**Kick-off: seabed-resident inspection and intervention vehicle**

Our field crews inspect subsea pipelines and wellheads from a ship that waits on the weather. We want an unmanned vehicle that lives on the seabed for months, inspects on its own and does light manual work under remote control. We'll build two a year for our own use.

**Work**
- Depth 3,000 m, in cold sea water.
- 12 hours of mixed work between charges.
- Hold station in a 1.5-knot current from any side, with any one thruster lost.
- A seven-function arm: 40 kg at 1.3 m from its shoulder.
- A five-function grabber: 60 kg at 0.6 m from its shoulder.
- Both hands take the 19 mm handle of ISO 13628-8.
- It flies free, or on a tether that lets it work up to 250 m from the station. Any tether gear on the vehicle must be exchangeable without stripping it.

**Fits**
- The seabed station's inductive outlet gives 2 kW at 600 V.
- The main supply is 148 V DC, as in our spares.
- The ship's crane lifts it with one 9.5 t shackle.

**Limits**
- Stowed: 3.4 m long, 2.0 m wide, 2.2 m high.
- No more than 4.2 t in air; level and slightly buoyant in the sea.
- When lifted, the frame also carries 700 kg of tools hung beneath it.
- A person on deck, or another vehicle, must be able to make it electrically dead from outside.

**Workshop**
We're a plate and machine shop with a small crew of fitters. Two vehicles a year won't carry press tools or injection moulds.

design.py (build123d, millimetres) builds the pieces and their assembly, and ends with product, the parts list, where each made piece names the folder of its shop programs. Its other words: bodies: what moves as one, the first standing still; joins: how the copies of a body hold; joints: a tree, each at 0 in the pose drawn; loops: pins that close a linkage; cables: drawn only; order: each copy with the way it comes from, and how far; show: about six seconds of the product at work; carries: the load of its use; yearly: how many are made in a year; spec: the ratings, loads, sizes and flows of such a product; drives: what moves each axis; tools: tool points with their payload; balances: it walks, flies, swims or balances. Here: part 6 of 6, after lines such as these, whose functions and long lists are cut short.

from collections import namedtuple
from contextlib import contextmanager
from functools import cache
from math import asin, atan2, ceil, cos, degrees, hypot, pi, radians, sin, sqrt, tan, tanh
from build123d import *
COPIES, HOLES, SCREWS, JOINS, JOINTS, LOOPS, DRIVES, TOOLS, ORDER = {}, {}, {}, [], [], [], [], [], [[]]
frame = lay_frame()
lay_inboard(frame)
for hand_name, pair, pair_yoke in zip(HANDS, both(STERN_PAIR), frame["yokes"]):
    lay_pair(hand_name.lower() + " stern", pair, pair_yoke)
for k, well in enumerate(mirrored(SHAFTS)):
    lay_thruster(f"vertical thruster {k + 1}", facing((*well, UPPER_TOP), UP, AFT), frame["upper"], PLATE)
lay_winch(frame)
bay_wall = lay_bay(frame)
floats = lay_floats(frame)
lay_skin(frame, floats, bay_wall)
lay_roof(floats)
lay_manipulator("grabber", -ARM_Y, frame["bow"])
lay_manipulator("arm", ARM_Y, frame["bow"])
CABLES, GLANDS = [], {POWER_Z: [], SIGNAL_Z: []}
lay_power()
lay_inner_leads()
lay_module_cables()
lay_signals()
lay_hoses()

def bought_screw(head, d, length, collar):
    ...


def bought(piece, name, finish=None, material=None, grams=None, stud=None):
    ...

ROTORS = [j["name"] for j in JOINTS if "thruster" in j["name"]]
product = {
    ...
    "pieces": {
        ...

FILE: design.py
        **bought("Main contactor", "sealed DC contactor 200 V 300 A with 160 A fuse, coil 24 V 4 W", "black plastic", "PBT-GF30", 750),
        **bought("Converter", "DC converter 148 V to 24 V 800 W, with input fuse", "aluminium", "aluminium", 650),
        **bought("Precharge unit", "precharge unit 200 V, 47 ohm, with relay and contactor output at 95 percent, 24 V 2 W", "aluminium", "aluminium", 220),
        **bought("Insulation monitor", "insulation monitor for 200 V DC, 24 V 2 W, with CAN", "black plastic", "PBT-GF30", 110),
        **bought("Leak probe", "water leak probe, two electrodes", "white plastic", "acetal (POM)", 30),
        **bought("Tall spacer", "spacer 6 x 3.2 x 23", "white plastic", "PA6", 1),
        **bought("Network switch", "Ethernet switch with fibre port 24 V 6 W", "black paint", "aluminium", 280),
        **bought("Computer", "embedded control and vision computer 24 V 40 W", "black paint", "aluminium", 900),
        **bought("Battery module", "pressure-tolerant lithium battery module 148 V 10.4 kWh with BMS, protection, thermistors, fuse, contactors on both poles, interlock loop and latching trip input", "dark blue plastic", "aluminium", 114000),
        **bought("Chock pin", "ISO2338 10x50", None, "stainless steel 316"),
        **bought("Inertial unit", "inertial navigator with Doppler log and depth sensor 24 V 25 W", "titanium", "titanium", 26000),
        **bought("Pump unit", "subsea hydraulic power unit 148 V 4.2 kW, 207 bar, with drive, filter and relief valve", "black paint", "aluminium", 48000),
        **bought("Valve pack", "proportional valve pack, 12 four-way stations of two coils, 24 V 0.8 A, 207 bar, with port reliefs, drain gallery and sensor terminals", "aluminium", "aluminium", 36000),
        **bought("Compensator", "pressure compensator 2 l with level sensor, filled", "white plastic", "acetal (POM)", 4200),
        **bought("Thruster stator", "frameless brushless motor 100 x 76 with Hall sensors, 148 V 2.3 kW 12 N m, oil-cooled", "copper", "steel", 2250),
        **bought("Thruster rotor", "frameless brushless motor 100 x 76 with Hall sensors, 148 V 2.3 kW 12 N m, oil-cooled", "steel", "steel", 1470),
        **bought("Thruster bearing outer", "BEARING 6004"),
        **bought("Thruster bearing inner", "BEARING 6004"),
        **bought("Thruster seal", "cassette seal 25 x 35 x 14, two opposed lips and a silt excluder", "black rubber", "rubber NBR", 16),
        **bought("Seal sleeve", "shaft wear sleeve 20 x 25 x 19, ceramic coated and ground", "stainless steel", "stainless steel 316", 26),
        **bought("Thruster O-ring", "ORING 96x2.5", "black rubber", "rubber NBR"),
        **bought("Servo drive", "ring servo drive 200 V 25 A with Hall inputs and CAN, pressure tolerant", "green plastic", "FR4", 60),
        **bought("Small connector", "bulkhead connector M12, water-blocked, keyed, with face O-ring, 2 x 25 A and CAN", "black rubber", "stainless steel 316", 45, (12, 12)),
        **bought("Thruster compensator", "screw-in diaphragm compensator 30 ml, 0.3 bar, with face O-ring", "dark grey plastic", "acetal (POM)", 70, (12, 12)),
        **bought("Propeller key", "parallel key DIN 6885 A 6 x 6 x 22", "stainless steel", "stainless steel 316", 6),
        **bought("Module socket", "wet-mate hybrid connector, 4 x 30 A, 6 x 5 A and fibre, receptacle with its insert floating 3 each way", "titanium", "titanium", 1100),
        **bought("Latch actuator", "subsea electric latch actuator 24 V, 800 N, stroke 20, self-locking, with CAN drive and end switches", "dark grey paint", "stainless steel 316", 1400),
        **bought("Latch bolt", "subsea electric latch actuator 24 V, 800 N, stroke 20, self-locking, with CAN drive and end switches", "stainless steel", "stainless steel 316", 160),
        **bought("Tether", "tether cable 1 kV, 10 mm x 300 m, 2 x 4 mm2 copper, fibre and aramid, wound", "orange plastic", "TPU", 42000),
        **bought("Cable bush", "cable bush 16 x 10 x 5", "white plastic", "PA6", 1),
        **bought("Winch gearmotor", "oil-filled servo motor with 80:1 gear head and drive, 148 V 750 W, 260 N m, with spring brake, encoder and bellows", "dark grey paint", "aluminium", 16000),
        **bought("Winch gearmotor hub", "oil-filled servo motor with 80:1 gear head and drive, 148 V 750 W, 260 N m, with spring brake, encoder and bellows", "stainless steel", "stainless steel 316", 1900),
        **bought("Slip ring", "slip ring with optical joint in a bearing flange, 4 x 1 kV 10 A", "dark grey paint", "aluminium", 7000),
        **bought("Slip ring hub", "slip ring with optical joint in a bearing flange, 4 x 1 kV 10 A", "stainless steel", "stainless steel 316", 1900),
        **bought("Flange bearing", "flange bearing with square bore 40", "dark grey paint", "aluminium", 3500),
        **bought("Roller holder", "rubber-sprung pinch roller 50 x 18 in its holder, set to 300 N", "stainless steel", "stainless steel 316", 420),
        **bought("Pinch roller", "rubber-sprung pinch roller 50 x 18 in its holder, set to 300 N", "orange plastic", "TPU", 45),
        **bought("Spooling actuator", "oil-filled rotary actuator 24 V 60 W, 160 N m, with strain wave gear, crossed roller bearing, drive, brake, absolute encoder and bellows", "dark grey paint", "aluminium", 5600),
        **bought("Spooling actuator output", "oil-filled rotary actuator 24 V 60 W, 160 N m, with strain wave gear, crossed roller bearing, drive, brake, absolute encoder and bellows", "stainless steel", "stainless steel 316", 1700),
        **bought("Flange bearing hub", "flange bearing with square bore 40", "stainless steel", "stainless steel 316", 1900),
        **bought("Module plug", "wet-mate hybrid connector, 4 x 30 A, 6 x 5 A and fibre, plug", "titanium", "titanium", 900),
        **bought("Charger", "pressure-tolerant battery charger, isolated, 600 V in, 168 V 12 A out, with CAN", "dark grey paint", "aluminium", 5800),
        **bought("Module box", "oil-filled junction box 200 V 30 A with diaphragm, 8 glands, fused terminals and a CAN relay", "dark grey paint", "aluminium", 2400),
        **bought("Holding magnet", "potted ring magnet 600 N in a steel cup, with release coil 24 V 20 W", "black plastic", "steel", 3000),
        **bought("Inductive plug", "inductive subsea connector 2 kW, 600 V out, with data link and steel keeper", "black plastic", "steel", 7200),
        **bought("Long tie rod", "ROD M10x495", None, "stainless steel 316"),
        **bought("Nut M10", "ISO7040 M10", None, "stainless steel 316"),
        **bought("Disc spring stack", "eight disc springs DIN 2093 28 x 10.2 x 1.25 in series, 16.4 free, fitted at 12", "stainless steel", "stainless steel 316", 42),
        **bought("Pan actuator", "oil-filled rotary actuator 24 V 15 N m with strain wave gear, CAN drive, brake, absolute encoder, bellows, and a slip ring to a socket in its output face", "black paint", "aluminium", 2400),
        **bought("Pan actuator output", "oil-filled rotary actuator 24 V 15 N m with strain wave gear, CAN drive, brake, absolute encoder, bellows, and a slip ring to a socket in its output face", "stainless steel", "stainless steel 316", 450),
        **bought("Downlight", "LED downlight 24 V 15 W, water-cooled", "stainless steel", "aluminium", 280, (16, 22)),
        **bought("Nut M16", "ISO4032 M16", None, "stainless steel 316"),
        **bought("Tilt actuator", "oil-filled rotary actuator 24 V 15 N m with strain wave gear, CAN drive, brake, absolute encoder and bellows, short", "black paint", "aluminium", 950),
        **bought("Tilt actuator output", "oil-filled rotary actuator 24 V 15 N m with strain wave gear, CAN drive, brake, absolute encoder and bellows, short", "stainless steel", "stainless steel 316", 300),
        **bought("Camera", "subsea HD camera 24 V 8 W, sapphire port", "dark grey paint", "titanium", 1700),
        **bought("Sonar head", "forward-looking sonar head 24 V 20 W", "dark grey plastic", "titanium", 3200),
        **bought("Tie rod", "ROD M10x445", None, "stainless steel 316"),
        **bought("Isolating socket", "wet-mate shorting plug with pull eye, two loops of 24 V 2 A, 60 N to draw, in its socket", "dark grey plastic", "titanium", 520, (16, 20)),
        **bought("Isolating plug", "wet-mate shorting plug with pull eye, two loops of 24 V 2 A, 60 N to draw, in its socket", "dark grey plastic", "titanium", 170),
        **bought("Side camera", "subsea wide-angle camera 24 V 4 W", "dark grey paint", "titanium", 650),
        **bought("Floodlight", "LED floodlight 24 V 100 W, water-cooled", "white plastic", "aluminium", 1200, (16, 24)),
        **bought("Work lamp", "LED work lamp 24 V 15 W, water-cooled", "white plastic", "aluminium", 420, (16, 22)),
        **bought("Laser scanner", "subsea laser line scanner, 50 degree fan, 24 V 15 W", "dark grey paint", "titanium", 4200),
        **bought("Beacon", "optical modem and strobe 24 V 10 W", "#3c8ce6 plastic", "acrylic", 520, (16, 22)),
        **bought("Transponder", "acoustic positioning transponder with guard 24 V 10 W", "stainless steel", "titanium", 2400),
        **bought("Acoustic modem", "acoustic modem with guard 24 V 40 W", "stainless steel", "titanium", 4300),
        **bought("Cylinder barrel", "subsea hydraulic cylinder 50/20 x 81, 207 bar, with bushed eyes, banjo ports, lock valves with reliefs and 4-20 mA stroke sensor", "stainless steel", "stainless steel 316", 1400),
        **bought("Cylinder rod", "subsea hydraulic cylinder 50/20 x 81, 207 bar, with bushed eyes, banjo ports, lock valves with reliefs and 4-20 mA stroke sensor", "chrome", "stainless steel 316", 780),
        **bought("Lever dowel", "ISO2338 20x80", None, "stainless steel 316"),
        **bought("Button anode", "zinc button anode 30 x 9", "zinc", "zinc", 40),
        **bought("Wrist bearing outer", "matched taper roller bearings 32912 DB, 60 x 85 x 34, 75 kN static a row", "steel", "bearing steel 100Cr6", 300),
        **bought("Wrist bearing inner", "matched taper roller bearings 32912 DB, 60 x 85 x 34, 75 kN static a row", "steel", "bearing steel 100Cr6", 270),
        **bought("Wrist seal", "high-pressure rotary shaft seal 65 x 80 x 8 for hydraulic motors, 30 bar, with back-up ring and outer lip", "black rubber", "rubber NBR", 25),
        **bought("Roll gear ring", "orbital motor gear set 96 cm3, 81 x 13, six lobes in seven, with its splined cardan shaft", "steel", "steel", 210),
        **bought("Roll gear star", "orbital motor gear set 96 cm3, 81 x 13, six lobes in seven, with its splined cardan shaft", "steel", "steel", 290),
        **bought("Expander plug", "expander sealing plug 4 x 4 with serrated sleeve, for a drilled hole, 450 bar", "stainless steel", "stainless steel 316", 0.4),
        **bought("Magnet ring", "ring magnet 60 x 66 x 5, bonded, magnetised across", "steel", "steel", 18),
        **bought("Angle probe", "Hall angle probe M8, 24 V, 4-20 mA, pressure tolerant, with face seal", "stainless steel", "stainless steel 316", 14, (8, 18)),
        **bought("Hose adaptor", "stud adaptor M8 for DN3 hose, 400 bar, with face seal", "stainless steel", "stainless steel 316", 10, (8, 7)),
        **bought("Union seal", "rotary swivel seal 70 x 62.5 x 3.2, double acting, 300 bar", "black rubber", "TPU", 3),
        **bought("Piston seal", "piston seal 38 x 30.5 x 3.2, double acting, 400 bar", "black rubber", "TPU", 1.5),
        **bought("Gland O-ring", "ORING 35x2", "black rubber", "rubber NBR"),
        **bought("Rod seal", "rod seal 25 x 33 x 6 with scraper lip, 400 bar", "black rubber", "TPU", 2.5),
        **bought("Short spring pin", "spring pin ISO 8752 6 x 20", "stainless steel", "stainless steel 304", 3),
        **bought("Finger tie outer", "ISO2338 10x54", None, "stainless steel 316"),
        **bought("Finger pin", "dowel pin 14 m6 x 75, hard-drawn Nitronic 60", "stainless steel", "stainless steel 420", 90),
        **bought("Finger tie inner", "ISO2338 10x32", None, "stainless steel 316"),
        **bought("Jaw pin", "dowel pin 14 m6 x 54, hard-drawn Nitronic 60", "stainless steel", "stainless steel 420", 65),
        **bought("Forearm actuator", "helical hydraulic rotary actuator, 270 degrees, 420 N m, with lock valves and 4-20 mA encoder", "aluminium", "aluminium", 11000),
        **bought("Forearm actuator output", "helical hydraulic rotary actuator, 270 degrees, 420 N m, with lock valves and 4-20 mA encoder", "stainless steel", "stainless steel 316", 3500),
        **{piece: bought_screw(*sizes) for piece, sizes in SCREWS.items()},
    },
    "bodies": {body: [name for name, c in COPIES.items() if c[2] == body] for body in dict.fromkeys(c[2] for c in COPIES.values())},
    # Stainless screws in aluminium go in wet, so that the sealing thread locker keeps the sea out of the thread; anodes guard what the paint leaves bare.
    "joins": JOINS,
    "joints": JOINTS,
    "loops": LOOPS,
    "drives": DRIVES,
    "tools": TOOLS,
    # 148 V, held to 150 A by the controller: six batteries, each fused at 60 A > battery box > 160 A fuse and main contactor in the power pod > power box.
    #   The precharge unit fills the drives through 47 ohm (3 A, 1 s) before it closes the contactor; the insulation monitor watches both poles against the frame.
    #   From the power box, each on its own fused cable with CAN: twelve thruster drives (16 A, 22 A peak; the stator's Hall sensors commutate),
    #   the pump (30 A), and through the module plug and box the two winch motors (6 A each, with brake and encoder).
    # Charge, 2 kW: inductive plug > tether at 600 V (3.4 A, 9 V lost in 300 m) > slip ring > charger (168 V, 12 A) > module plug > battery box.
    #   It comes in ahead of the main contactor, so it feeds the converter and wakes flat batteries; a charge takes 35 hours.
    # 24 V, 33 A: converter in the power pod > power board > control pod > signal box. The computer switches every fused line but its own; asleep, the vehicle takes 50 W.
    #   From the signal box: floodlights (4.2 A each), work lamps and downlights, cameras, pan and tilt (2 A, with drive, brake and encoder), sonar heads,
    #   laser scanner, inertial unit, modems, transponder, oil level sensors, latches (2 A, with drive), the batteries' CAN, and through the module plug and box
    #   the spooling actuator (2.5 A, with brake and encoder) and, on the box's CAN relay, the magnet's release coil (0.8 A).
    #   Each valve board drives twelve coils (0.8 A, held by a shunt) and reads six stroke sensors, angle probes or encoders (4 to 20 mA) through the valve pack's terminals.
    # Stop: the computer's watchdog, the leak relay and one loop of each isolating plug lie in series ahead of the precharge unit; any of them drops the main contactor,
    #   which stops thrusters, pump and winch. The plugs' other loop is the batteries' interlock: with either plug drawn, each battery opens both its poles
    #   and the whole vehicle is dead, but only once the tether is off the station's outlet: on it, the tether, the charger and what that feeds stay live. Water in either pod latches the leak relay, which trips the batteries too.
    # 207 bar, 10 l/min of ISO VG 10 oil: pump > valve pack > two hoses to each of the twelve axes; a jaw's pass through the union between wrist housing and spindle, and each wrist drains to the tank.
    "cables": CABLES,
    "order": ORDER[0],
    "balances": True,
    "carries": [{"on": ["Floor-1"], "newtons": 7000}],
    "show": [
        {"light": True, "move": {**{r: 720 for r in ROTORS}, "tether drum": 120, "tether pulley": 107, "pinch roller": -1150, "level wind": 8, "camera pan": 40, "camera tilt": 25, "arm elbow": 70, "grabber shoulder": 45, "grabber jaw": 22}, "seconds": 1.6},
        {"move": {**{r: 1440 for r in ROTORS}, "arm shoulder": 65, "arm elbow": 110, "arm base": 15, "forearm roll": -80, "arm wrist": 70, "arm jaw": 22,
                  "grabber base": -15, "grabber shoulder": 70, "grabber elbow": 35, "grabber roll": 90, "camera pan": 0}, "seconds": 1.8},
        {"move": {**{r: 1800 for r in ROTORS}, "arm jaw": -3, "grabber jaw": -3}, "seconds": 0.8},
        {"move": {**{r: 2520 for r in ROTORS}, "arm roll": 360, "camera pan": -25}, "seconds": 1.6},
    ],
    "spec": {"size": [3000, 1800, 1950], "grams": 3800000, "volts": 148, "ip": 68, "run_hours": 12},
}
